**Background**

Fitters who lay plastic water, gas and drain pipe need to part it on site, in a trench or against a wall. Saws leave chips in the line and seldom cut square. We need a hand-held rotary pipe cutter: a tool carried round the pipe, whose wheel cuts a little deeper on each orbit until the pipe parts.

**Goals**

- Cut PE, PP and PVC pipe of 90, 110, 125, 140 and 160 mm outside diameter (ISO 161-1), with walls up to 12 mm.
- The groove meets itself within 0.5 mm after one orbit, on every size.
- Some pipe ends carry a raised lip, up to 2.5 mm high and 3 mm wide. The tool must cut with the middle of the lip 5 mm from the cut.
- From fully open to touching any pipe in 5 s or less.
- Depth can be added in steps of 0.5 mm or less, and holds without being held.
- Once the load is off, a thumb force of 30 N or less frees the tool to open fully by itself, in any attitude. Nothing may fall out.
- A worn wheel is changed on site with no more than a screwdriver.

**Constraints**

- Thrust between wheel and pipe: up to 1.5 kN, without yielding or slipping.
- If the feed is turned by hand, it takes no more than 2 N m at that thrust. A strong hand can apply 5 N m, which must not break the tool.
- Closed length at most 420 mm; mass at most 1.5 kg.
- Used outdoors, in wet and grit, with occasional greasing.
- Volume: 8,000 a year.
- The maker is a hand-tool works. The volume pays for one set of dies for each piece, and assembly is by hand at a bench.

# The design

**Holding five pipe sizes in one jaw**

The thrust of 1.5 kN has to go through the pipe and come back round it, so the tool is a C with the wheel on one side and a support on the other. A plain saddle would be simplest. But on a 90 mm pipe the two contacts of a wide saddle carry about 1.4 kN each, and at a friction of 0.2 they drag with some 570 N, or 26 N m at the pipe's radius. Nobody swings that round in a trench. I use two rollers, 24 mm in diameter on 5 mm pins, 97 mm apart.

That spacing holds the 160 pipe at 32 degrees to either side of the line of thrust. At 114 mm, a 90 pipe would drop between the rollers. Even at 97 it sits deep, less than 2 mm clear of the frame's cheeks. This stays open, and I come back to it below.

With x measured from the line between the rollers, the far side of a 90 pipe lies at 75 mm and that of a 160 pipe at 158 mm. For the 160 pipe to slip in between the tip roller and the wheel, the wheel's axis must draw back to 188 mm. I let it run from 82.5 to 190 mm, a stroke of 107.5 mm. The pipe then enters with 2 mm to spare, and the shut wheel reaches 14.4 mm into a 90 pipe.

**Fast approach, fine feed**

A screw gives fine steps and holds its place. With a pitch of 1.75 mm, a quarter turn feeds 0.44 mm. But 107.5 mm is then 61 turns, hopeless in 5 s. A coarse screw for ten turns would need a lead of about 11 mm. Its lead angle is then some 21 degrees, against a friction angle of 7, so it would unwind under load. I keep the fine screw, at 3.5 degrees, and make the nut let go.

The nut is a latch with seven teeth that rocks on a pin in the housing and drops into the thread from above. Where its pivot lies decides everything. The thrust acts about 7.5 mm below the pivot and pulls the teeth into mesh. The 15 degree flanks lift with 0.27 of the thrust, and even at the farthest tooth, 18 mm ahead, that counts as only 4.8 mm of lever. So load locks the nut. A beak on a ledge stops it at full mesh, so that it doesn't clamp the screw. When the fitter pushes the knob, the thrust's moment reverses and joins the flanks' lift, and the teeth click over the thread until the wheel touches.

A thumb on the latch's tail lifts the teeth out. They swing 0.5 mm forward as they leave, so the knob must first be backed off about a third of a turn. The latch therefore can't be released by accident in a cut.

**The slide and what runs in it**

The wheel, the screw and its thrust bearing ride in one long slide, 18 by 22 mm. A round bar would turn with the screw and need a key; a rectangular one guides itself. I die-cast it in zinc, which fills the fork and the trough for the screw, and mill the faces that set the wheel's plane. The guide is 18.10 mm wide, leaving 0.06 mm of play after paint.

The screw is 42CrMo4, 9.9 mm over the thread. Its tip has a flat 5 mm across, which turns in a phosphor bronze cup: 1,500 N on 17.3 mm² is 87 MPa. The stem behind the cup is 3 mm thick. At 6 mm, the flat would stand wholly over the stem's hole, on a floor 1.5 mm thick. The flanks also push the screw sideways with 1,500 × tan 15° = 400 N. Between its end bearings, 146 mm apart, it would sag almost 0.6 mm, most of the tooth's depth. So a greased strip of bronze, bent to a U, lies under it in the trough, 0.05 mm away.

The wheel is 100Cr6, 44 mm in diameter, and stands 15.5 mm beyond the slide's nose. Its pin slips through the fork and is held by a clip, while a shallow hexagonal socket keeps the head from turning.

A return spring under the slide pulls with 5.3 N when open and 22 N when shut; the moving parts weigh about 4 N. Over the stroke it releases 13.7 N × 0.1075 m = 1.5 J, so the slide's tab lands on a polyurethane buffer hung on a steel stop pin. Inward, the knob stops on the housing.

**The frame, and making 8,000 a year**

The frame is die-cast in aluminium A380: 36 mm wide at the cheeks and housing, with a 9 mm spine thinned to a 4 mm web in its panel. A window gives the fingers a hold. The casting needs draft, but the guide may have none, so a short push broach sizes it and drops out into the open jaw. Reliefs leave only narrow rails to cut. All cross holes are drilled in one jig, because the roller and latch axes must be parallel. Powder coat keeps out the wet.

The latch is metal injection moulded, since its teeth and spring pocket would be slow to machine. Rollers, wheel, bearing and screw are turned; the wheel pin is cold-headed; the liner is formed from strip. The knob is moulded in glass-filled nylon straight over the screw's knurl and neck. Dowels, slotted pins, washers and clips are bought. One slotted pin in the spine carries nothing.

**Order of assembly**

1. Rollers, washers and their pins go into the frame, with the spine pin.
2. The bearing and liner go into the slide; the screw with its knob passes in from the rear and gets its clip; the return spring is hung on the slide.
3. The slide enters the housing from the rear. The buffer and stop pin make it captive.
4. The anchor pin goes in, and the spring's rear hook is lifted over it.
5. Latch spring, latch and latch pin follow.
6. The wheel, its pin and its clip come last, as in a wheel change.

**Check against the brief**

- Pipe of 90 to 160 mm, 12 mm walls: met for size and reach, which is 14.4 mm on 90 pipe and 15.5 mm on 160. Thin-walled 90 pipe is still open, as said below.
- Groove within 0.5 mm: to be tested, and not assured. Play in the guide alone lets the unloaded wheel's edge move 0.2 mm at 160 pipe and 0.35 mm at 90, where the slide hangs out farthest. A guide of 18.16 mm would have twice the play and let the edge move 0.7 mm at 90. The closer one asks closer limits of the slide's sides and paint and leaves less room for grit. The wheel's own 0.1 mm of play between the fork's pads tips its edge by some 0.3 mm more. The slide can also twist by 0.06 mm over its height of 22 mm, which could steer the wheel 0.8 mm off in one orbit of a 90 pipe and 1.4 mm on a 160. These sums exceed 0.5 mm, so before release the guide needs an adjustable gib to take up its side play, which isn't in the model yet. The trial cut is then made on both sizes.
- Raised lip: met. Each roller has a groove 5 mm wide and 3 mm deep beside the cut.
- Touching in 5 s: to be tested. It takes one push.
- Steps of 0.5 mm that hold: met, 0.44 mm a quarter turn.
- Thumb force of 30 N: to be tested. The latch spring alone asks about 19 N at the middle of the pad and 25 N at its front edge, but near the shut end the return spring's 22 N also holds the teeth in. That share has to be worked out, and the latch spring softened if the whole passes 30 N.
- Opens by itself in any attitude: to be tested. 5.3 N against 4 N is a small margin in grit, all the more in so close a guide. If the slide sticks, the return spring needs more initial tension.
- Nothing falls out: met by the stop pin, which overlaps the slide's tab by 2 mm. The buffer will take a set and is a wearing piece.
- Wheel change with a screwdriver: met. Its blade levers off the clip, and the 5.96 mm pin slips out of its 6 mm holes.
- 1.5 kN: to be tested. I estimate 70 MPa in the frame, which yields near 160, and 48 MPa on the nut's flanks. That is high for a screw, but there is no room for a longer nut.
- 2 N m: not shown when greased, missed when dry. At a friction of 0.12 the thread takes 1.27 N m, the tip 0.12 × 1,500 N × 1.81 mm = 0.33 and the side force 0.2, or 1.8 together; with guide and spring it comes to 1.9 to 2.0, too close on an assumed friction. With a flat of 7.3 mm the tip would take 0.46, and the whole 2.0 to 2.1. Run dry, it is about 2.3, so the grease has to be kept up, and the thread needs a dry-film lubricant as well. At 87 MPa on the cup, the torque and the cup's wear have to be tested.
- 5 N m: to be tested, and not assured. On a rigid pipe it gives some 4.1 kN and 190 MPa in the frame, past yield but well below the 320 MPa at which the alloy breaks. The tip then presses on its cup with some 235 MPa, which may dent the bronze. The screw's margin is thin too, and must be calculated. The frame would stay bent, so it needs a stronger section, or the knob a clutch that slips short of yield.
- Closed length: met, 378 mm.
- Mass: met, 1.3 kg.
- Wet and grit: to be tested. There are no seals, so screw and guide rely on grease.

Another weak spot not yet solved is thin-walled 90 pipe. It flattens onto the cheeks before full thrust, at an estimated 630 N for SDR 17 PE and far less for thin PP, so it needs a light feed until the cheeks are cut back behind it.

The close guide, the small tip and the cup's slim stem must all be tested before release.

design.py (build123d, millimetres) builds the pieces and their assembly, and ends with product, the parts list, where each made piece names the folder of its shop programs. Its other words: bodies: what moves as one, the first standing still; joins: how the copies of a body hold; joints: a tree, each at 0 in the pose drawn; holds_by: the pair that keeps a setting, or hand, or load; stops: copies that meet at the end of a range; followers: pushed along until they touch; springs: their two ends; order: each copy with the way it comes from, and how far; show: about six seconds of the product at work; stands: false if it is held, hung or bolted down; yearly: how many are made in a year; spec: the ratings, loads, sizes and flows of such a product.

FILE: design.py
"""Quick-adjust rotary cutter for plastic pipe of 90 to 160 mm."""
import math

from build123d import *

# The tool's plane: x along the slide from midway between the rollers, y toward the latch, z across.
# An outline is a list of corners (x, y, radius).

# Frame
FRAME_W, SPINE_W, WEB_W = 36, 9, 4
DRAFT, CORE_DRAFT, CHANNEL_DRAFT, GUIDE_DRAFT, PANEL_DRAFT = 1.5, 1.7, 0.7, 0.8, 20
EDGE_R, CORE_R, PANEL_R, WINDOW_EDGE_R = 2.5, 1.5, 1.5, 4.5
COVE_W, COVE_WEB, COVE_R, COVE_FLARE, COVE_END = 2.2, 4, 1.2, 40, (228, 22)  # the spine's blend is sunk, so that its root casts sound
HOUSING_END, HOUSING_TOP, HOUSING_BOTTOM, SPINE_BOTTOM = 278.5, 21, -22, -135.5
BEVEL_H, BEVEL_W = 5.5, 3.5
KEEL_Y, KEEL_END = -25.5, 277  # the spine runs on under the housing and takes the anchor pin
BODY = [(-20, 64, 5), (-49.5, 11.5, 120), (-22.5, -83.5, 51), (19, -95, 89), (123, -95, 95),
        (190.5, HOUSING_BOTTOM, 65), (HOUSING_END, HOUSING_BOTTOM, 4), (HOUSING_END, HOUSING_TOP, 5), (219, HOUSING_TOP, 7),
        (117, -89, 80), (37, -84.5, 84), (3, -39.5, 29), (-17.5, -20.5, 50), (-15.5, 22, 48), (16, 56.5, 8.5)]
SPINE = [(-5, 60, 8), (-31, 51.5, 15), (-51.5, 15.5, 110), (-55, -73, 110), (29.5, SPINE_BOTTOM, 112), (102, SPINE_BOTTOM, 165),
         (185, -107, 122), (239, -32.5, 45), (255, KEEL_Y, 15), (KEEL_END, KEEL_Y, 3), (KEEL_END, 12, 8), (213, 12, 8),
         (118, -90.5, 80), (5, -86, 60), (-30, -8, 70)]
PANEL = [(-4, -102, 2), (9, -109.5, 3), (19, -107, 6), (21, -118, 4), (50, -128.5, 85), (105, -126.5, 140), (145, -113, 5),
         (141, -88, 11), (101, -103, 70)]
WINDOW_AT, WINDOW_TILT = (181, -69), 46
WINDOW_L, WINDOW_END_W, WINDOW_MID_W, WINDOW_END_R, WINDOW_SIDE_R = 76, 17, 33, 9, 135
CORE_TOP = 90  # where the side cores begin
CHANNEL_W, CHANNEL_FLOOR = 24, -87  # between the cheeks at the heel roller
CHANNEL = [(-33, CORE_TOP, 0), (-31.5, -42, 60), (-18, -79, 40), (12, CHANNEL_FLOOR, 55), (75, CHANNEL_FLOOR, 0), (75, CORE_TOP, 0)]  # its back
BACK_WALL_TOP, SPINE_TOP = 35.5, 45  # both end blunt
MOUTH_W, MOUTH_FRONT, MOUTH_LIP, MOUTH_FLOOR, GUIDE_FRONT = 26.5, 165, -30.5, -20, 219
MOUTH = [(MOUTH_FRONT, MOUTH_LIP, 0), (183.5, MOUTH_LIP, 5), (200.5, MOUTH_FLOOR, 55), (GUIDE_FRONT - 0.5, MOUTH_FLOOR, 0),
         (GUIDE_FRONT + 1.5, CORE_TOP, 0), (MOUTH_FRONT, CORE_TOP, 0)]
SIDE_PLAY, FLOOR_PLAY, ROOF_PLAY = 0.1, 0.03, 0.17  # of the bare slide: its milled sides keep the wheel in one plane, and have room for their paint
TAB_GROOVE_W, TAB_GROOVE_TOP = 10.5, 11.5
SPRING_WAY_W, SPRING_WAY_FLOOR, SPRING_WAY_R = 12.4, -19.8, 5
RELIEF_W, LOWER_RELIEF, UPPER_RELIEF = 26, (-13, -2), (2, 5.5)  # they leave two rails in each side wall
CORING_W, CORING_Z, CORING_TOP, CORING_FRONT = 4.4, 11.1, 16.5, 223  # lightens the housing's top corners, and overlaps the guide so that the broach leaves no fin
LATCH_SLOT_FRONT, LATCH_SLOT_STEP, LATCH_SLOT_END, LATCH_SLOT_W, LATCH_FLOOR = 229.5, 256.5, 273.5, 9.4, 16  # its inside
LEDGE_BACK, LEDGE_Y = 231.5, 15  # stops the latch at full mesh, so that it does not bear down on the screw
SEAT_X, SEAT_Y, SEAT_D = 263, 13.5, 5.2  # of the latch spring, with room for the tail's swing

# Pins: ISO 8734 dowels for the rollers, ISO 8752 spring pins elsewhere
ROLLER_Y, ROLLER_PIN_D, PIN_L = 48.5, 5, 35  # the rollers cradle ISO 161-1 pipe of 90 to 160
LATCH_AT, LATCH_PIN_D = (250.5, 12), 4
STOP_AT, STOP_PIN_D = (227, 10), 4
SPINE_PIN_AT, SMALL_PIN_D, SPINE_PIN_L = (12, -114.5), 3, 8
ANCHOR_X, ANCHOR_L = 273.5, 16  # just inside the housing's open end, with room to lift the spring's hook over it
DOWEL_GRIP = 0.02

# Stop buffer, polyurethane of 55 Shore D: it hangs on the stop pin and catches the slide's tab
BUFFER_FRONT, BUFFER_L, BUFFER_W, BUFFER_BOTTOM, BUFFER_TOP, BUFFER_R = 220.5, 9.8, 9, 6.9, 11.3, 0.4

# Roller
ROLLER_D, ROLLER_L, ROLLER_BORE, ROLLER_EDGE = 24, 23.3, 5.1, 0.5
WASHER, WASHER_PLAY = (5.3, 10, 1), 0.2  # ISO 7089: they fill the channel's draft beside the tip roller
FLARE_AT, FLARE_W, FLARE_D = 4, 5, 18  # groove, from the far end

# Slide, from the wheel's axis
WHEEL_X = 88
SLIDE_L, SLIDE_W, SLIDE_TOP, SLIDE_BOTTOM, SLIDE_DRAFT = 194.5, 18, 6.5, -15.5, 1.3
NOSE = 6.5
SLIDE = [(-NOSE, SLIDE_TOP, 6), (-NOSE, -5, 3), (20.5, SLIDE_BOTTOM, 12), (SLIDE_L, SLIDE_BOTTOM, 1), (SLIDE_L, SLIDE_TOP, 1)]
FORK_W, BRIDGE_FRONT, BRIDGE_BACK = 8.4, 24, 36.5  # the fork's width at its underside
PAD_BACK, HUB_PLAY = 8, 0.1  # milled pads in the fork guide the wheel's hub
SOCKET_AF, SOCKET_DEPTH, SOCKET_R, SOCKET_TURN = 10.4, 0.8, 1.3, 22  # keeps the wheel pin's head from turning
TAB_FRONT, TAB_BACK, TAB_W, TAB_TOP, TAB_R = 25, 30.5, 9, 10, 0.6  # the tab stops the opening slide
TROUGH_W, REAR_WALL, SEAT_DRAFT = 10.3, 10, 0.7  # the trough behind the liner, and the rear wall
CLIP_ROOM_W, CLIP_ROOM_L, CLIP_WINDOW_W = 14.6, 3, 8
GROOVE_FRONT, GROOVE_W, GROOVE_TOP = 22.8, 13, -7.5  # for the return spring
HOOK_BAR_X, HOOK_BAR_D = 21.8, 2.5
AXLE_HOLE, BEARING_SEAT, JOURNAL_HOLE = 6, 3, 10

# Liner: a greased bronze bed in the trough, which backs the screw against the latch
LINER_R, LINER_T, LINER_L, LINER_LEG, LINER_PLAY = 5, 0.5, 130, 2.5, 0.3

# Cutting wheel and its pin, which slips out by hand once its clip is off
WHEEL_D, HUB_D, HUB_W, HUB_R, DISC_W, BEVEL_D, EDGE_W = 44, 12, 8, 1, 2.6, 26, 0.1
AXLE_D, AXLE_L, AXLE_LEAD = 5.96, 20, 0.4
HEAD_AF, HEAD_H, HEAD_BEVEL, HEAD_R = 10, 3, 30, 0.5
WHEEL_CLIP = (5, 11, 0.7)  # DIN 6799: groove, outside, thickness
CLIP_PLAY, AXLE_PLAY = 0.05, 0.3

# Feed screw with a stub trapezoidal thread, measured from its tip, whose flat end bears in the tip bearing's cup
SCREW_D, PITCH, ROOT_D, ROOT_FLAT, FLANK = 9.9, 1.75, 8.2, 0.85, 15
TIP_D, TIP_L, TIP_EDGE, CENTRE_DEPTH = 7.9, 3.5, 1.45, 1.5  # the edge leaves a flat 5 across, for low friction; the centre hole holds grease
THREAD_LEAD, THREAD_END, RELIEF_D, RELIEF_L = 1, 126.5, 8, 3.5
SHANK_D, SHANK_L, NECK_D, NECK_FRONT, NECK_BACK, SCREW_EDGE = 10, 44, 8, 22, 26, 0.5  # in the knob: a knurl for the torque, then a neck against pull; the knurl is plain
SHANK = [(SHANK_D / 2, 0), (SHANK_D / 2, NECK_FRONT), (NECK_D / 2, NECK_FRONT), (NECK_D / 2, NECK_BACK), (SHANK_D / 2, NECK_BACK),
         (SHANK_D / 2, SHANK_L - SCREW_EDGE), (SHANK_D / 2 - SCREW_EDGE, SHANK_L), (0, SHANK_L)]
SCREW_CLIP = (7, 14, 0.9)  # DIN 6799
BEARING_D, BEARING_L, BEARING_LEAD, FLANGE_D, FLANGE_L, CUP_D, CUP_DEPTH = 3.02, 8, 0.5, 10.8, 4.5, 8, 3  # a slim stem, so that the slide backs the cup's floor
END_PLAY = 0.6

# Knob, from its front face
KNOB_X, KNOB_L, KNOB_FRONT_D, KNOB_D, KNOB_WAIST, KNOB_END_D = 284, 47, 35.5, 44, 33, 26
KNOB_BARREL_R, KNOB_CROWN_R = 160, 22
FLUTES, FLUTE_R, FLUTE_L, FLUTE_FRONT, FLUTE_LEAN = 16, 3.5, 30, 20.9, 6
SCALLOPS, SCALLOP_R, SCALLOP_AT, SCALLOP_LEAN = 10, 7, (23.5, 44), 40
KNOB_WALL, KNOB_ROOM_D, KNOB_HUB_D, KNOB_RIBS, KNOB_RIB_W = 3, 32.6, 16, 4, 1.6

# Latch, from its pivot: its shoe is a seven-tooth segment of the screw's nut, which the thrust pulls into mesh until the beak
# lies on the housing's ledge. Pressed, it lets the return spring open the slide; a push on the knob clicks the thread forward under it
LATCH_W, LATCH_BORE, LATCH_EYE, LATCH_LIFT = 6, 4.2, 5, 10
SHOE_W, SHOE_TOP, BOSS_D, BEAK_FRONT, BEAK_TOP = 9, -4, 8, -20.5, 6
TEETH_FRONT, TEETH_BACK, TEETH_UNDER, TEETH_D = -18, -5.7, -9.1, 8.4  # both ends lie between teeth
TEETH_FREE, BACKLASH = 3.5, 0.5  # all teeth leave the thread at this lift, having swung forward by the backlash
THUMB_FRONT, THUMB_BACK, THUMB_Y, THUMB_GROOVES, THUMB_PITCH = 8.5, 16.5, 17, 3, 2.2
LATCH_SPRING_X, LATCH_POCKET_D, LATCH_POCKET_TOP = 12, 4.4, 13.5

# Springs: wire, outside, active coils, free length from seat to seat. Each is a tube between its seats, without hooks
LATCH_SPRING = (0.6, 4, 8, 14.5)
RETURN_SPRING, SPRING_Y = (0.9, 11.5, 36, 39), -13.6  # its length, and its hooks, coned down to 6 across
INITIAL_TENSION = 2.2  # N, wound into the return spring: it pulls 5 N open and 22 N shut, and the ram weighs 4 N

TILT, HEIGHT = 22, 166.6

# Places that follow from these
GUIDE_W, GUIDE_H = SLIDE_W + SIDE_PLAY, SLIDE_TOP - SLIDE_BOTTOM + FLOOR_PLAY + ROOF_PLAY
GUIDE_Y = SLIDE_BOTTOM - FLOOR_PLAY + GUIDE_H / 2
LINER_FRONT = BRIDGE_BACK + FLANGE_L + LINER_PLAY
TIP_X = WHEEL_X + BRIDGE_BACK + FLANGE_L - CUP_DEPTH
SHOULDER = KNOB_X - TIP_X
CLIP_AT = WHEEL_X + SLIDE_L - REAR_WALL - END_PLAY - SCREW_CLIP[2] - TIP_X
SPRING_FRONT, SPRING_END = WHEEL_X + GROOVE_FRONT, ANCHOR_X - (SMALL_PIN_D + RETURN_SPRING[0]) / 2
RETURN_SPRING_L, LATCH_SPRING_L = SPRING_END - SPRING_FRONT, LATCH_AT[1] + LATCH_POCKET_TOP - SEAT_Y
SHUT = HOUSING_END - KNOB_X
OPEN = BUFFER_FRONT - WHEEL_X - TAB_BACK
HEAD_Z = SLIDE_W / 2 - SOCKET_DEPTH
WHEEL_CLIP_AT = HEAD_Z + SLIDE_W / 2 + AXLE_PLAY
FRAME_HOLES = [*(((0, y), ROLLER_PIN_D - DOWEL_GRIP, FRAME_W) for y in (ROLLER_Y, -ROLLER_Y)), (LATCH_AT, LATCH_PIN_D, FRAME_W),
               (STOP_AT, STOP_PIN_D, FRAME_W), (SPINE_PIN_AT, SMALL_PIN_D, SPINE_W)]  # place, diameter, length
POSE = Pos(0, 0, HEIGHT) * Rot(0, TILT, 0) * Rot(90, 0, 0)
ALONG, UPRIGHT = Rot(0, 90, 0), Rot(-90, 0, 0)
ON_BASE = (Align.CENTER, Align.CENTER, Align.MIN)


def tan(degrees):
    return math.tan(math.radians(degrees))


def outline(corners):
    with BuildSketch() as sketch:
        with BuildLine():
            FilletPolyline([c[:2] for c in corners], radius=[c[2] for c in corners], close=True)
        make_face()
    face = sketch.face()
    return face if face.normal_at().Z > 0 else -face


def slab(face, height, angle, edge=0):
    """A drafted extrusion along z, with its top edge rounded."""
    with BuildPart() as part:
        extrude(face, height)
        draft(part.faces().sort_by(Axis.Z)[1:-1], Plane(face), angle)
        if edge:
            fillet(part.edges().group_by(Axis.Z)[-1], edge)
    return part.part


def cored(corners, width, level, angle=CORE_DRAFT, radius=CORE_R):
    """A hollow of this outline, cored from above: `width` wide at the height `level`."""
    with BuildPart() as core:
        extrude(outline(corners), width / 2, both=True)
        draft(core.faces().filter_by(Plane.XY), Plane.ZX.offset(level), -angle)
        flanks = core.faces().sort_by(Axis.Z)
        fillet(flanks[0].edges() + flanks[-1].edges(), radius)
    return core.part


def channel_core():
    crown = [(-45, CORE_TOP, 0), (-45, BACK_WALL_TOP, 0), (0, BACK_WALL_TOP, 0), (0, CORE_TOP, 0)]
    with BuildPart() as core:
        add(cored(crown, CHANNEL_W, -ROLLER_Y, CHANNEL_DRAFT))
        with BuildSketch(Plane.ZX.offset(SPINE_TOP)):
            Rectangle(SPINE_W, 100)
        extrude(amount=-20, taper=-DRAFT, mode=Mode.SUBTRACT)
        add(cored(CHANNEL, CHANNEL_W, -ROLLER_Y, CHANNEL_DRAFT))
    return core.part


def mouth_core():
    return cored(MOUTH, MOUTH_W, MOUTH_LIP)


def guide_core():
    """Grooves and reliefs along the guide, cored from the rear: front, bottom, top, middle, width and corner radius of each."""
    grooves = [(GUIDE_FRONT - 1, GUIDE_Y, TAB_GROOVE_TOP, 0, TAB_GROOVE_W, CORE_R), (GUIDE_FRONT - 1, SPRING_WAY_FLOOR, GUIDE_Y, 0, SPRING_WAY_W, SPRING_WAY_R),
               (GUIDE_FRONT - 1, *LOWER_RELIEF, 0, RELIEF_W, CORE_R), (CORING_FRONT, *UPPER_RELIEF, 0, RELIEF_W, CORE_R),
               *((CORING_FRONT, UPPER_RELIEF[0], CORING_TOP, z, CORING_W, CORE_R) for z in (CORING_Z, -CORING_Z))]
    with BuildPart() as core:
        for front, low, high, z, width, radius in grooves:
            with BuildSketch(Plane.YZ.offset(front)), Locations(((low + high) / 2, z)):
                RectangleRounded(high - low, width, radius)
            extrude(amount=HOUSING_END + 4 - front, taper=-GUIDE_DRAFT)
    return core.part


def latch_core():
    lean, top = tan(CORE_DRAFT), HOUSING_TOP + 5
    slot = [(LEDGE_BACK + 10 * lean, SLIDE_TOP, 0), (LATCH_SLOT_STEP, SLIDE_TOP, 0), (LATCH_SLOT_STEP + 10 * lean, LATCH_FLOOR, 0),
            (LATCH_SLOT_END, LATCH_FLOOR, 0), (LATCH_SLOT_END + 10 * lean, top, 0), (LATCH_SLOT_FRONT - 10 * lean, top, 0),
            (LATCH_SLOT_FRONT, LEDGE_Y, 0), (LEDGE_BACK, LEDGE_Y, 0)]
    with BuildPart() as core:
        add(cored(slot, LATCH_SLOT_W, TAB_GROOVE_TOP, radius=0.5))
        with Locations(Plane.ZX.offset(SEAT_Y).shift_origin((SEAT_X, SEAT_Y, 0))):
            Cone(SEAT_D / 2, SEAT_D / 2 + 0.2, 5, align=ON_BASE)
    return core.part


def window_outline():
    x, end, mid = WINDOW_L / 2, WINDOW_END_W / 2, WINDOW_MID_W / 2
    half = [(x, end, WINDOW_END_R), (0, mid, WINDOW_SIDE_R), (-x, end, WINDOW_END_R)]
    return Pos(*WINDOW_AT) * Rot(0, 0, WINDOW_TILT) * outline(half + [(-u, -v, r) for u, v, r in half])


def frame_shape():
    """The frame's outside, drafted both ways from its middle plane."""
    body = slab(outline(BODY), FRAME_W / 2, DRAFT, EDGE_R)
    with BuildPart() as cove:
        add(slab(Pos(0, 0, COVE_WEB / 2) * offset(outline(BODY), COVE_W, mode=Mode.PRIVATE).face(), SPINE_W / 2, -COVE_FLARE))
        add(body, mode=Mode.SUBTRACT)
        fillet(cove.edges().group_by(Axis.Z)[0], COVE_R)
        split(bisect_by=Plane((COVE_END[0], 0, COVE_WEB / 2), z_dir=(-1, 0, 6)))
        split(bisect_by=Plane((0, COVE_END[1], COVE_WEB / 2), z_dir=(0, -1, 6)))
    with BuildPart() as frame:
        add(slab(outline(SPINE), SPINE_W / 2, DRAFT, EDGE_R))
        add(slab(Pos(0, 0, WEB_W / 2) * outline(PANEL), SPINE_W / 2, -PANEL_DRAFT), mode=Mode.SUBTRACT)
        _, floor, side = frame.faces().filter_by(Plane.XY).sort_by(Axis.Z)
        fillet(floor.edges() + side.inner_wires()[0].edges(), PANEL_R)
        add(slab(window_outline(), SPINE_W, -2 * DRAFT), mode=Mode.SUBTRACT)
        fillet(frame.faces().sort_by(Axis.Z)[-1].inner_wires().sort_by(Axis.X)[-1].edges(), WINDOW_EDGE_R)
        add(cove.part, mode=Mode.SUBTRACT)
        add(body)
        with BuildSketch(Plane.YZ.offset(MOUTH_FRONT)):
            y, z = HOUSING_TOP, FRAME_W / 2
            Polygon((y - 2 * BEVEL_H, z + BEVEL_W), (y + BEVEL_H, z - 2 * BEVEL_W), (y + BEVEL_H, z + BEVEL_W), align=None)
        extrude(amount=HOUSING_END, mode=Mode.SUBTRACT)
        mirror(about=Plane.XY)
    return frame.part


def make_frame():
    with BuildPart() as frame:
        add(frame_shape())
        add([channel_core(), mouth_core(), latch_core(), guide_core()], mode=Mode.SUBTRACT)
        with BuildSketch(Plane.YZ.offset(GUIDE_FRONT - 1)), Locations((GUIDE_Y, 0)):
            Rectangle(GUIDE_H, GUIDE_W)
        extrude(amount=HOUSING_END, mode=Mode.SUBTRACT)
        for place, d, length in FRAME_HOLES:
            with Locations(place):
                Hole(d / 2, length)
        with Locations(Location((ANCHOR_X, KEEL_Y, 0), (90, 0, 0))):
            Hole(SMALL_PIN_D / 2, ANCHOR_L)
    return frame.part


def make_stop_buffer():
    with BuildPart() as buffer:
        with BuildSketch(), Locations((BUFFER_FRONT - STOP_AT[0], BUFFER_BOTTOM - STOP_AT[1])):
            RectangleRounded(BUFFER_L, BUFFER_TOP - BUFFER_BOTTOM, BUFFER_R, align=Align.MIN)
        extrude(amount=BUFFER_W / 2, both=True, taper=GUIDE_DRAFT)
        Hole(STOP_PIN_D / 2)
    return buffer.part


def make_roller():
    with BuildPart() as roller:
        Cylinder(ROLLER_D / 2, ROLLER_L, align=ON_BASE)
        with Locations((0, 0, FLARE_AT)):
            Cylinder(ROLLER_D / 2, FLARE_W, align=ON_BASE, mode=Mode.SUBTRACT)
        Cylinder(FLARE_D / 2, ROLLER_L, align=ON_BASE)
        chamfer(roller.edges().filter_by(GeomType.CIRCLE).group_by(SortBy.RADIUS)[-1], ROLLER_EDGE)
        Hole(ROLLER_BORE / 2)
    return roller.part


def troughs():
    """Open at the top: the liner's bed, the narrower trough behind it, and the clip's room with a window in its floor."""
    wall, lean, clip = SLIDE_L - REAR_WALL, 12 * tan(SLIDE_DRAFT), CLIP_ROOM_W / 2
    with BuildPart() as core:
        for r, end in ((LINER_R + LINER_T, LINER_FRONT + LINER_L + LINER_PLAY), (TROUGH_W / 2, wall - 1)):
            with BuildSketch(Plane.YZ.offset(BRIDGE_BACK)):
                Circle(r)
                Polygon((0, -r), (12, -r - lean), (12, r + lean), (0, r), align=None)
            extrude(amount=end - BRIDGE_BACK)
        with BuildSketch(Plane.YZ.offset(wall)):
            side = [(GROOVE_TOP, CLIP_WINDOW_W / 2), (GROOVE_TOP / 2, clip), (12, clip + lean)]
            Polygon(*((y, -z) for y, z in side), *side[::-1], align=None)
        extrude(amount=-CLIP_ROOM_L)
        draft(core.faces().filter_by(Plane.YZ), Plane.ZX.offset(-FLANGE_D / 2), -SEAT_DRAFT)
    return core.part


def fork_core(width=FORK_W, front=PAD_BACK, back=BRIDGE_FRONT - 0.5):
    """The wheel's slot, which widens upward from the hook bar."""
    with BuildPart() as core:
        with BuildSketch(Plane.ZX.offset(SLIDE_BOTTOM - 1)), Locations((0, front)):
            Rectangle(width, back - front, align=(Align.CENTER, Align.MIN))
        extrude(amount=30, taper=-SLIDE_DRAFT)
    return core.part


def groove_core():
    with BuildPart() as core:
        with BuildSketch(Plane.XZ.offset(-GROOVE_TOP)):
            with Locations((GROOVE_FRONT, 0)):
                Rectangle(SLIDE_L, GROOVE_W, align=(Align.MIN, Align.CENTER))
        extrude(amount=10, taper=-2 * SLIDE_DRAFT)
        fillet(core.edges().filter_by(Axis.X).group_by(Axis.Y)[-1], 2)
    return core.part

def hollowed(bar):
    """The slide's bar with its tab, fork, hook bar, groove and trough."""
    with BuildPart() as slide:
        add(bar)
        with BuildSketch(Plane.ZX.offset(SLIDE_TOP)), Locations((0, (TAB_FRONT + TAB_BACK) / 2)):
            RectangleRounded(TAB_W, TAB_BACK - TAB_FRONT, TAB_R)
        extrude(amount=TAB_TOP - SLIDE_TOP, taper=SLIDE_DRAFT)
        fillet(slide.edges(Select.LAST).group_by(Axis.Y)[0], TAB_R)
        add(fork_core(), mode=Mode.SUBTRACT)
        with Locations((HOOK_BAR_X, SPRING_Y)):
            Cylinder(HOOK_BAR_D / 2, GROOVE_W)
        add([groove_core(), troughs()], mode=Mode.SUBTRACT)
    return slide.part

def make_slide():
    with BuildPart() as bar:
        extrude(outline(SLIDE), SLIDE_W / 2, both=True)
    with BuildPart() as slide:
        add(hollowed(bar.part))
        Box(2 * PAD_BACK + 2, 2 * SLIDE_W, HUB_W + HUB_PLAY, mode=Mode.SUBTRACT)
        with BuildSketch(Plane.XY.offset(HEAD_Z)) as socket:
            RegularPolygon(SOCKET_AF / 2, 6, major_radius=False, rotation=SOCKET_TURN + 30)
            fillet(socket.vertices(), SOCKET_R)
        extrude(amount=SOCKET_DEPTH, mode=Mode.SUBTRACT)
        with Locations((0, 0, HEAD_Z)):
            CounterSinkHole(AXLE_HOLE / 2, AXLE_HOLE / 2 + HEAD_R, SLIDE_W, 90)
        for d, start, end in ((BEARING_SEAT, BRIDGE_FRONT - 1, BRIDGE_BACK), (JOURNAL_HOLE, SLIDE_L - REAR_WALL - 1, SLIDE_L)):
            with Locations(Plane.YZ.offset(start)):
                Cylinder(d / 2, end - start, align=ON_BASE, mode=Mode.SUBTRACT)
    return slide.part


def make_liner():
    with BuildPart() as liner:
        with BuildSketch(Plane.YZ):
            for r, mode in ((LINER_R + LINER_T, Mode.ADD), (LINER_R, Mode.SUBTRACT)):
                with Locations((LINER_R, 0)):
                    SlotCenterToCenter(2 * LINER_R, 2 * r, mode=mode)
            split(bisect_by=Plane.YZ.offset(LINER_LEG), keep=Keep.BOTTOM)
        extrude(amount=LINER_L)
    return liner.part


def make_cutting_wheel():
    bore, hub, disc = AXLE_HOLE / 2, HUB_W / 2, DISC_W / 2
    side = [(bore, hub, 0), (HUB_D / 2, hub, 0), (HUB_D / 2, disc, HUB_R), (BEVEL_D / 2, disc, 0), (WHEEL_D / 2, EDGE_W / 2, 0)]
    with BuildPart() as wheel:
        with BuildSketch(Plane.XZ):
            add(outline([(r, -z, corner) for r, z, corner in side] + side[::-1]))
        revolve()
    return wheel.part


def make_wheel_pin():
    with BuildPart() as pin:
        with BuildSketch():
            RegularPolygon(HEAD_AF / 2, 6, major_radius=False)
        extrude(amount=HEAD_H)
        Cone(HEAD_AF / 2 + HEAD_H / tan(HEAD_BEVEL), HEAD_AF / 2 - 0.05, HEAD_H, align=ON_BASE, mode=Mode.INTERSECT)
        with Locations((0, 0, -AXLE_L)):
            Cylinder(AXLE_D / 2, AXLE_L, align=ON_BASE)
        chamfer(pin.edges().sort_by(Axis.Z)[0], AXLE_LEAD)
        fillet(pin.edges().filter_by_position(Axis.Z, 0, 0).filter_by(GeomType.CIRCLE), HEAD_R)
        with BuildSketch(Plane.XY.offset(-WHEEL_CLIP_AT)):
            Circle(AXLE_D)
            Circle(WHEEL_CLIP[0] / 2, mode=Mode.SUBTRACT)
        extrude(amount=-WHEEL_CLIP[2] - CLIP_PLAY, mode=Mode.SUBTRACT)
    return pin.part


def thread_turn(inner, outer, inner_w, outer_w, z):
    """One right-hand turn of a trapezium that lies between two radii."""
    with BuildPart() as turn:
        with BuildLine() as path:
            Helix(PITCH, PITCH, inner, center=(0, 0, z))
        with BuildSketch(Plane.XZ):
            Polygon((inner, z - inner_w / 2), (outer, z - outer_w / 2), (outer, z + outer_w / 2), (inner, z + inner_w / 2), align=None)
        sweep(path=path.line, is_frenet=True)
    return turn.part


def groove_width(radius):
    return ROOT_FLAT + (2 * radius - ROOT_D) * tan(FLANK)


def make_feed_screw():
    r = SCREW_D / 2
    with BuildPart() as screw:
        with BuildSketch(Plane.XZ):
            Polygon((0, CENTRE_DEPTH), (CENTRE_DEPTH * tan(30), 0), (TIP_D / 2 - TIP_EDGE, 0), (TIP_D / 2, TIP_EDGE), (TIP_D / 2, TIP_L), (r, TIP_L + THREAD_LEAD),
                    (r, THREAD_END - THREAD_LEAD), (RELIEF_D / 2, THREAD_END), (RELIEF_D / 2, THREAD_END + RELIEF_L), (r, THREAD_END + RELIEF_L),
                    (r, CLIP_AT), (SCREW_CLIP[0] / 2, CLIP_AT), (SCREW_CLIP[0] / 2, CLIP_AT + SCREW_CLIP[2] + CLIP_PLAY), (r, CLIP_AT + SCREW_CLIP[2] + CLIP_PLAY),
                    (r, SHOULDER), *((radius, SHOULDER + z) for radius, z in SHANK), align=None)
        revolve()
        groove = thread_turn(ROOT_D / 2, r + 0.05, ROOT_FLAT, groove_width(r + 0.05), TIP_L - PITCH)
        for k in range(round((THREAD_END - TIP_L) / PITCH) + 2):
            add(Pos(0, 0, k * PITCH) * groove, mode=Mode.SUBTRACT, clean=False)
    return screw.part


def make_tip_bearing():
    with BuildPart() as bearing:
        Cylinder(FLANGE_D / 2, FLANGE_L, align=ON_BASE)
        with Locations((0, 0, -BEARING_L)):
            Cylinder(BEARING_D / 2, BEARING_L, align=ON_BASE)
        chamfer(bearing.edges().sort_by(Axis.Z)[0], BEARING_LEAD)
        with Locations((0, 0, FLANGE_L)):
            Hole(CUP_D / 2, CUP_DEPTH)
    return bearing.part


def make_knob():
    front, waist, end = (KNOB_FRONT_D / 2, 0), (KNOB_D / 2, KNOB_WAIST), (KNOB_END_D / 2, KNOB_L)
    floor, room, hub, lean = KNOB_L - KNOB_WALL, KNOB_ROOM_D / 2, KNOB_HUB_D / 2, 0.5
    with BuildPart() as flute:
        Cylinder(FLUTE_R, FLUTE_L + 5, align=(Align.CENTER, Align.CENTER, Align.MAX))
        Sphere(FLUTE_R)
    with BuildPart() as rib:
        with BuildSketch(Plane.XZ):
            add(outline([(hub - 1, KNOB_WAIST / 2, 0), (room, KNOB_WAIST / 2, 0), (room, floor + lean, 5), (hub - 1, floor + lean, 0)]))
        extrude(amount=KNOB_RIB_W / 2, both=True)
        draft(rib.faces().filter_by(Plane.XZ), Plane.XY.offset(KNOB_WAIST / 2), -0.6)
    with BuildPart() as knob:
        with BuildSketch(Plane.XZ):
            with BuildLine():
                RadiusArc(front, waist, -KNOB_BARREL_R)
                RadiusArc(waist, end, -KNOB_CROWN_R)
                Polyline(end, (0, KNOB_L), *SHANK[::-1], (hub - lean, 0))
                FilletPolyline((hub - lean, 0), (hub, floor), (room - lean, floor), (room, 0), radius=[1, 5])
                Line((room, 0), front)
            make_face()
        revolve()
        with PolarLocations(0, FLUTES, 180 / FLUTES):
            add(Pos(FLUTE_FRONT, 0) * Rot(0, FLUTE_LEAN, 0) * Pos(0, 0, FLUTE_L) * flute.part, mode=Mode.SUBTRACT)
        with PolarLocations(0, SCALLOPS), Locations(Location((SCALLOP_AT[0], 0, SCALLOP_AT[1]), (0, -SCALLOP_LEAN, 0))):
            Cylinder(SCALLOP_R, KNOB_L, mode=Mode.SUBTRACT)
        with PolarLocations(0, KNOB_RIBS, 180 / FLUTES):
            add(rib.part)
    return knob.part


def latch_pocket(length):
    with BuildPart() as pocket:
        with Locations(Plane((LATCH_SPRING_X, LATCH_POCKET_TOP, 0), z_dir=(0, -1, 0))):
            Cone(LATCH_POCKET_D / 2, LATCH_POCKET_D / 2 + length * tan(1), length, align=ON_BASE)
    return pocket.part


def make_latch():
    def heel(x):
        """On the tail's underside, which lies flat on the housing's floor when the latch is pressed."""
        return x, (LATCH_FLOOR - LATCH_AT[1]) / math.cos(math.radians(LATCH_LIFT)) + x * tan(LATCH_LIFT)

    ledge = LEDGE_Y - LATCH_AT[1]
    side = [(TEETH_FRONT, TEETH_UNDER, 0), (TEETH_BACK, TEETH_UNDER, 0), (TEETH_BACK, -LATCH_EYE, 0), (LATCH_EYE, -LATCH_EYE, LATCH_EYE - 0.5),
            (*heel(LATCH_EYE), 0.5), (*heel(THUMB_BACK - 1), 0.5), (THUMB_BACK + 1.5, 11.5, 2), (THUMB_BACK, THUMB_Y, 0.6),
            (THUMB_FRONT, THUMB_Y, 2), (TEETH_BACK - 0.5, BEAK_TOP, 5), (BEAK_FRONT, BEAK_TOP, 1), (BEAK_FRONT, ledge, 0.3), (TEETH_FRONT, ledge, 0.4)]
    on_screw = Pos(TIP_X - LATCH_AT[0], -LATCH_AT[1]) * ALONG
    inner, outer = TEETH_D / 2 - 0.05, SCREW_D / 2 + 0.08
    first = math.floor((LATCH_AT[0] + TEETH_FRONT - TIP_X - TIP_L) / PITCH) - 1
    ridge = thread_turn(inner, outer, *(PITCH - groove_width(r) + BACKLASH for r in (inner, outer)), TIP_L + (PITCH + BACKLASH) / 2)
    with BuildPart() as latch:
        extrude(outline(side), LATCH_W / 2, both=True)
        with BuildSketch():
            Circle(BOSS_D / 2)
            with Locations((TEETH_FRONT, TEETH_UNDER)):
                Rectangle(TEETH_BACK - TEETH_FRONT, SHOE_TOP - TEETH_UNDER, align=Align.MIN)
        extrude(amount=SHOE_W / 2, both=True)
        Hole(LATCH_BORE / 2)
        with Locations(((THUMB_FRONT + THUMB_BACK) / 2, THUMB_Y)), GridLocations(THUMB_PITCH, 0, THUMB_GROOVES, 1):
            Hole(0.5)
        add(latch_pocket(LATCH_POCKET_TOP), mode=Mode.SUBTRACT)
        for lift, d in ((0, TEETH_D), (TEETH_FREE, SCREW_D)):
            with Locations(Rot(0, 0, lift) * on_screw):
                Cylinder(d / 2, SHOULDER, align=ON_BASE, mode=Mode.SUBTRACT)
        for k in range(first, first + round((TEETH_BACK - TEETH_FRONT) / PITCH) + 2):
            add(on_screw * Pos(0, 0, k * PITCH) * ridge, mode=Mode.SUBTRACT)
    return latch.part


def coil(spring, length):
    wire, outside = spring[:2]
    with BuildPart() as tube:
        Cylinder(outside / 2, length, align=ON_BASE)
        Hole(outside / 2 - wire)
    return tube.part


def make_latch_spring():
    return coil(LATCH_SPRING, LATCH_SPRING_L)


def make_return_spring():
    return coil(RETURN_SPRING, RETURN_SPRING_L)


def dowel_pin(d, length):
    with BuildPart() as pin:
        Cylinder(d / 2, length)
        chamfer(pin.edges().filter_by(GeomType.CIRCLE), d / 10)
    return pin.part


def spring_pin(d, length):
    with BuildPart() as pin:
        add(dowel_pin(d, length))
        Hole(0.3 * d)
        with Locations((-d / 2, 0)):
            Box(d, 0.12 * d, length, mode=Mode.SUBTRACT)
    return pin.part


def washer(bore, outside, thickness):
    with BuildPart() as ring:
        Cylinder(outside / 2, thickness, align=ON_BASE)
        Hole(bore / 2)
    return ring.part


def e_clip(groove, outside, thickness):
    with BuildPart() as clip:
        with BuildSketch():
            Circle(outside / 2)
            Circle(groove / 2, mode=Mode.SUBTRACT)
            Polygon((0, 0.41 * groove), (0.4 * groove, 0.41 * groove), (outside / 2, 0.45 * groove), (outside / 2, -0.45 * groove),
                    (0.4 * groove, -0.41 * groove), (0, -0.41 * groove), align=None, mode=Mode.SUBTRACT)
        extrude(amount=thickness)
    return clip.part


if __name__ == "__main__":
    roller, roller_pin = make_roller(), dowel_pin(ROLLER_PIN_D, PIN_L)
    assembly = Compound(children=[
        POSE * make_frame(),  # Frame-1
        *[POSE * Pos(0, y, -ROLLER_L / 2) * roller for y in (ROLLER_Y, -ROLLER_Y)],  # Roller
        *[POSE * Pos(0, y) * roller_pin for y in (ROLLER_Y, -ROLLER_Y)],  # Roller pin
        *[POSE * Pos(0, ROLLER_Y, z) * washer(*WASHER) for z in (ROLLER_L / 2 + WASHER_PLAY, -ROLLER_L / 2 - WASHER_PLAY - WASHER[2])],  # Roller washer
        POSE * Pos(*SPINE_PIN_AT) * spring_pin(SMALL_PIN_D, SPINE_PIN_L),  # Spine pin-1
        POSE * Pos(WHEEL_X, 0) * make_slide(),  # Slide-1
        POSE * Pos(WHEEL_X, 0) * make_cutting_wheel(),  # Cutting wheel-1
        POSE * Pos(WHEEL_X, 0, HEAD_Z) * Rot(0, 0, SOCKET_TURN + 30) * make_wheel_pin(),  # Wheel pin-1
        POSE * Pos(WHEEL_X, 0, HEAD_Z - WHEEL_CLIP_AT - WHEEL_CLIP[2]) * e_clip(*WHEEL_CLIP),  # Wheel clip-1
        POSE * Pos(WHEEL_X + BRIDGE_BACK, 0) * ALONG * make_tip_bearing(),  # Tip bearing-1
        POSE * Pos(WHEEL_X + LINER_FRONT, 0) * make_liner(),  # Liner-1
        POSE * Pos(TIP_X, 0) * ALONG * make_feed_screw(),  # Feed screw-1
        POSE * Pos(TIP_X + CLIP_AT, 0) * ALONG * Rot(0, 0, -90) * e_clip(*SCREW_CLIP),  # Screw clip-1
        POSE * Pos(KNOB_X, 0) * ALONG * make_knob(),  # Knob-1
        POSE * Pos(*LATCH_AT) * make_latch(),  # Latch-1
        POSE * Pos(*LATCH_AT) * Rot(0, 0, -90) * spring_pin(LATCH_PIN_D, PIN_L),  # Latch pin-1
        POSE * Pos(LATCH_AT[0] + LATCH_SPRING_X, SEAT_Y) * UPRIGHT * make_latch_spring(),  # Latch spring-1
        POSE * Pos(*STOP_AT) * Rot(0, 0, 180) * spring_pin(STOP_PIN_D, PIN_L),  # Stop pin-1
        POSE * Pos(*STOP_AT) * make_stop_buffer(),  # Stop buffer-1
        POSE * Pos(SPRING_FRONT, SPRING_Y) * ALONG * make_return_spring(),  # Return spring-1
        POSE * Pos(ANCHOR_X, KEEL_Y + ANCHOR_L / 2) * UPRIGHT * Rot(0, 0, 90) * spring_pin(SMALL_PIN_D, ANCHOR_L),  # Anchor pin-1
    ])


def at(x, y, z=0):
    return [round(v, 3) for v in (POSE * Pos(x, y, z)).position]


def toward(x, y, z=0):
    return [round(v, 6) for v in (POSE * Pos(x, y, z)).position - POSE.position]


def made(folder, material, finish):
    return {"folder": folder, "material": material, "finish": finish}


def dowel(d):
    return {"bought": f"hardened dowel pin {d} m6 x {PIN_L}, steel, ISO 8734", "material": "hardened steel, 60 HRC", "finish": "blackened steel"}


def slotted(d, length):
    return {"bought": f"slotted spring pin ISO 8752 {d} x {length}, heavy duty", "material": "spring steel", "finish": "blackened steel"}


BACK, UP, NEAR = toward(1, 0), toward(0, 1), toward(0, 0, 1)
DOWN, FAR = toward(0, -1), toward(0, 0, -1)
TURN, THRUST, KNOB_TORQUE = 360 / PITCH, 1500, 5  # rated N at the wheel; a hand's full N m

product = {
    "name": "Quick-adjust cutter for plastic pipe, 90 to 160 mm",
    "yearly": 8000,
    "pieces": {
        "Frame": made("frame", "aluminium A380", "#39469f paint"),  # powder coat
        "Roller": made("roller", "free-cutting steel 11SMnPb30", "nickel"),
        "Slide": made("slide", "zinc", "#1c1f26 paint"),  # alloy ZnAl4Cu1
        "Cutting wheel": made("cutting_wheel", "bearing steel 100Cr6", "blackened steel"),
        "Wheel pin": made("wheel_pin", "case-hardening steel 16MnCr5", "blackened steel"),
        "Tip bearing": made("tip_bearing", "phosphor bronze", "bronze"),
        "Liner": made("liner", "phosphor bronze", "bronze"),
        "Feed screw": made("feed_screw", "alloy steel 42CrMo4", "blackened steel"),
        "Knob": made("knob", "PA6-GF30", "#26282e plastic"),
        "Latch": made("latch", "alloy steel 42CrMo4", "blackened steel"),
        "Stop buffer": made("stop_buffer", "TPU", "black rubber"),
        "Latch spring": made("latch_spring", "spring steel", "blackened steel"),  # phosphated
        "Return spring": made("return_spring", "spring steel", "zinc steel"),
        "Roller pin": dowel(ROLLER_PIN_D),
        "Latch pin": slotted(LATCH_PIN_D, PIN_L),
        "Stop pin": slotted(STOP_PIN_D, PIN_L),
        "Spine pin": slotted(SMALL_PIN_D, SPINE_PIN_L),
        "Anchor pin": slotted(SMALL_PIN_D, ANCHOR_L),
        "Roller washer": {"bought": f"ISO7089 M{ROLLER_PIN_D}"},
        "Wheel clip": {"bought": f"DIN6799 {WHEEL_CLIP[0]}"},
        "Screw clip": {"bought": f"DIN6799 {SCREW_CLIP[0]}"},
    },
    "bodies": {
        "frame": ["Frame-1"],
        "slide": ["Slide-1", "Tip bearing-1", "Liner-1", "Wheel pin-1", "Wheel clip-1", "Return spring-1"],  # the spring's rear hook stays on the anchor pin
        "screw": ["Feed screw-1", "Screw clip-1", "Knob-1"],
        "latch": ["Latch-1"],
        "wheel": ["Cutting wheel-1"],
        "tip roller": ["Roller-1"],
        "heel roller": ["Roller-2"],
    },
    "joins": [
        *[[pin, "Frame-1", "press"] for pin in ("Roller pin-1", "Roller pin-2", "Latch pin-1", "Stop pin-1", "Spine pin-1", "Anchor pin-1")],
        ["Tip bearing-1", "Slide-1", "press"],
        ["Knob-1", "Feed screw-1", "overmould"],
        ["Wheel clip-1", "Wheel pin-1", "snap"],
        ["Screw clip-1", "Feed screw-1", "snap"],
    ],
    "joints": [
        # The latch is the screw's nut. With the latch pressed, or clicking under a push, the screw also covers this range without turning
        {"name": "feed", "type": "screw", "pitch": PITCH, "on": "frame", "moves": "screw", "at": at(KNOB_X, 0), "axis": BACK, "range": [SHUT * TURN, OPEN * TURN],
         "holds_by": ["Latch-1", "Feed screw-1"]},
        {"name": "travel", "type": "slide", "on": "frame", "moves": "slide", "at": at(GUIDE_FRONT, 0), "axis": BACK, "range": [SHUT, OPEN]},
        {"name": "release", "type": "hinge", "on": "frame", "moves": "latch", "at": at(*LATCH_AT), "axis": FAR, "range": [0, LATCH_LIFT]},
        {"name": "cut", "type": "hinge", "on": "slide", "moves": "wheel", "at": at(WHEEL_X, 0), "axis": NEAR},
        {"name": "tip roll", "type": "hinge", "on": "frame", "moves": "tip roller", "at": at(0, ROLLER_Y), "axis": NEAR},
        {"name": "heel roll", "type": "hinge", "on": "frame", "moves": "heel roller", "at": at(0, -ROLLER_Y), "axis": NEAR},
    ],
    # The return spring keeps the bearing on the screw's tip; past the end play, the screw's clip draws the slide back too
    "followers": [{"joint": "travel", "between": ["Tip bearing-1", "Feed screw-1"], "toward": 1}],
    "stops": [
        {"joint": "feed", "at": SHUT * TURN, "between": ["Knob-1", "Frame-1"]},
        {"joint": "travel", "at": OPEN, "between": ["Slide-1", "Stop buffer-1"]},
        {"joint": "release", "at": 0, "between": ["Latch-1", "Frame-1"]},
        {"joint": "release", "at": LATCH_LIFT, "between": ["Latch-1", "Frame-1"]},
    ],
    "springs": [
        {"copy": "Latch spring-1", "from": ["frame", at(LATCH_AT[0] + LATCH_SPRING_X, SEAT_Y)],
         "to": ["latch", at(LATCH_AT[0] + LATCH_SPRING_X, LATCH_AT[1] + LATCH_POCKET_TOP)]},
        {"copy": "Return spring-1", "from": ["slide", at(SPRING_FRONT, SPRING_Y)], "to": ["frame", at(SPRING_END, SPRING_Y)]},
    ],
    "order": [
        {"put": ["Frame-1"]},
        {"put": ["Roller-1", "Roller-2"], "from": BACK, "travel": 40},
        {"put": ["Roller washer-1", "Roller washer-2"], "from": UP, "travel": 25},
        {"put": ["Roller pin-1", "Roller pin-2", "Spine pin-1"], "from": NEAR, "travel": 40},
        {"group": "spindle", "steps": [
            {"put": ["Feed screw-1"]},
            {"put": ["Knob-1"], "from": BACK, "travel": 50}]},  # not pushed on, but moulded there
        {"group": "ram", "steps": [
            {"put": ["Slide-1"]},
            {"put": ["Tip bearing-1"], "path": [toward(12, 0), toward(0, 20)]},
            {"put": ["Liner-1"], "from": UP, "travel": 20},
            {"put": ["@spindle"], "from": BACK, "travel": 170},
            {"put": ["Screw clip-1"], "from": UP, "travel": 20},
            {"put": ["Return spring-1"], "from": DOWN, "travel": 15}]},  # it hangs slack on the hook bar
        {"put": ["@ram"], "from": BACK, "travel": 205},
        {"put": ["Stop buffer-1"], "path": [toward(-15, 0), toward(0, 25)]},
        {"put": ["Stop pin-1"], "from": NEAR, "travel": 40},
        {"put": ["Anchor pin-1"], "from": DOWN, "travel": 20},  # then, with the slide open, the spring's rear hook is lifted over it from behind
        {"put": ["Latch spring-1"], "from": UP, "travel": 15},
        {"put": ["Latch-1"], "from": UP, "travel": 25},
        {"put": ["Latch pin-1"], "from": NEAR, "travel": 40},
        {"put": ["Cutting wheel-1"], "from": toward(-1, 0), "travel": 30},
        {"put": ["Wheel pin-1"], "from": NEAR, "travel": 25},
        {"put": ["Wheel clip-1"], "from": toward(-1, 0), "travel": 15},
    ],

    "show": [
        {"move": {"release": LATCH_LIFT}, "seconds": 0.5},
        {"move": {"feed": (OPEN - 1) * TURN}, "seconds": 0.8},
        {"move": {"release": 0}, "seconds": 0.5},
        {"move": {"feed": 6 * TURN}, "seconds": 1.7},
        {"move": {"feed": 0, "cut": 1080, "tip roll": 1980, "heel roll": 1980}, "seconds": 3, "steady": True},
    ],
    "spec": {
        "size": [376, 44, 232],
        "grams": 1300,
        "work": [{"drive": "feed", "by": "hand", "out": "travel", "travel": round(OPEN - SHUT), "newtons": THRUST}],
        "loads": [{"joint": "travel", "newtons": THRUST}, {"joint": "feed", "newton_metres": KNOB_TORQUE}],
    },
    "stands": False,
}
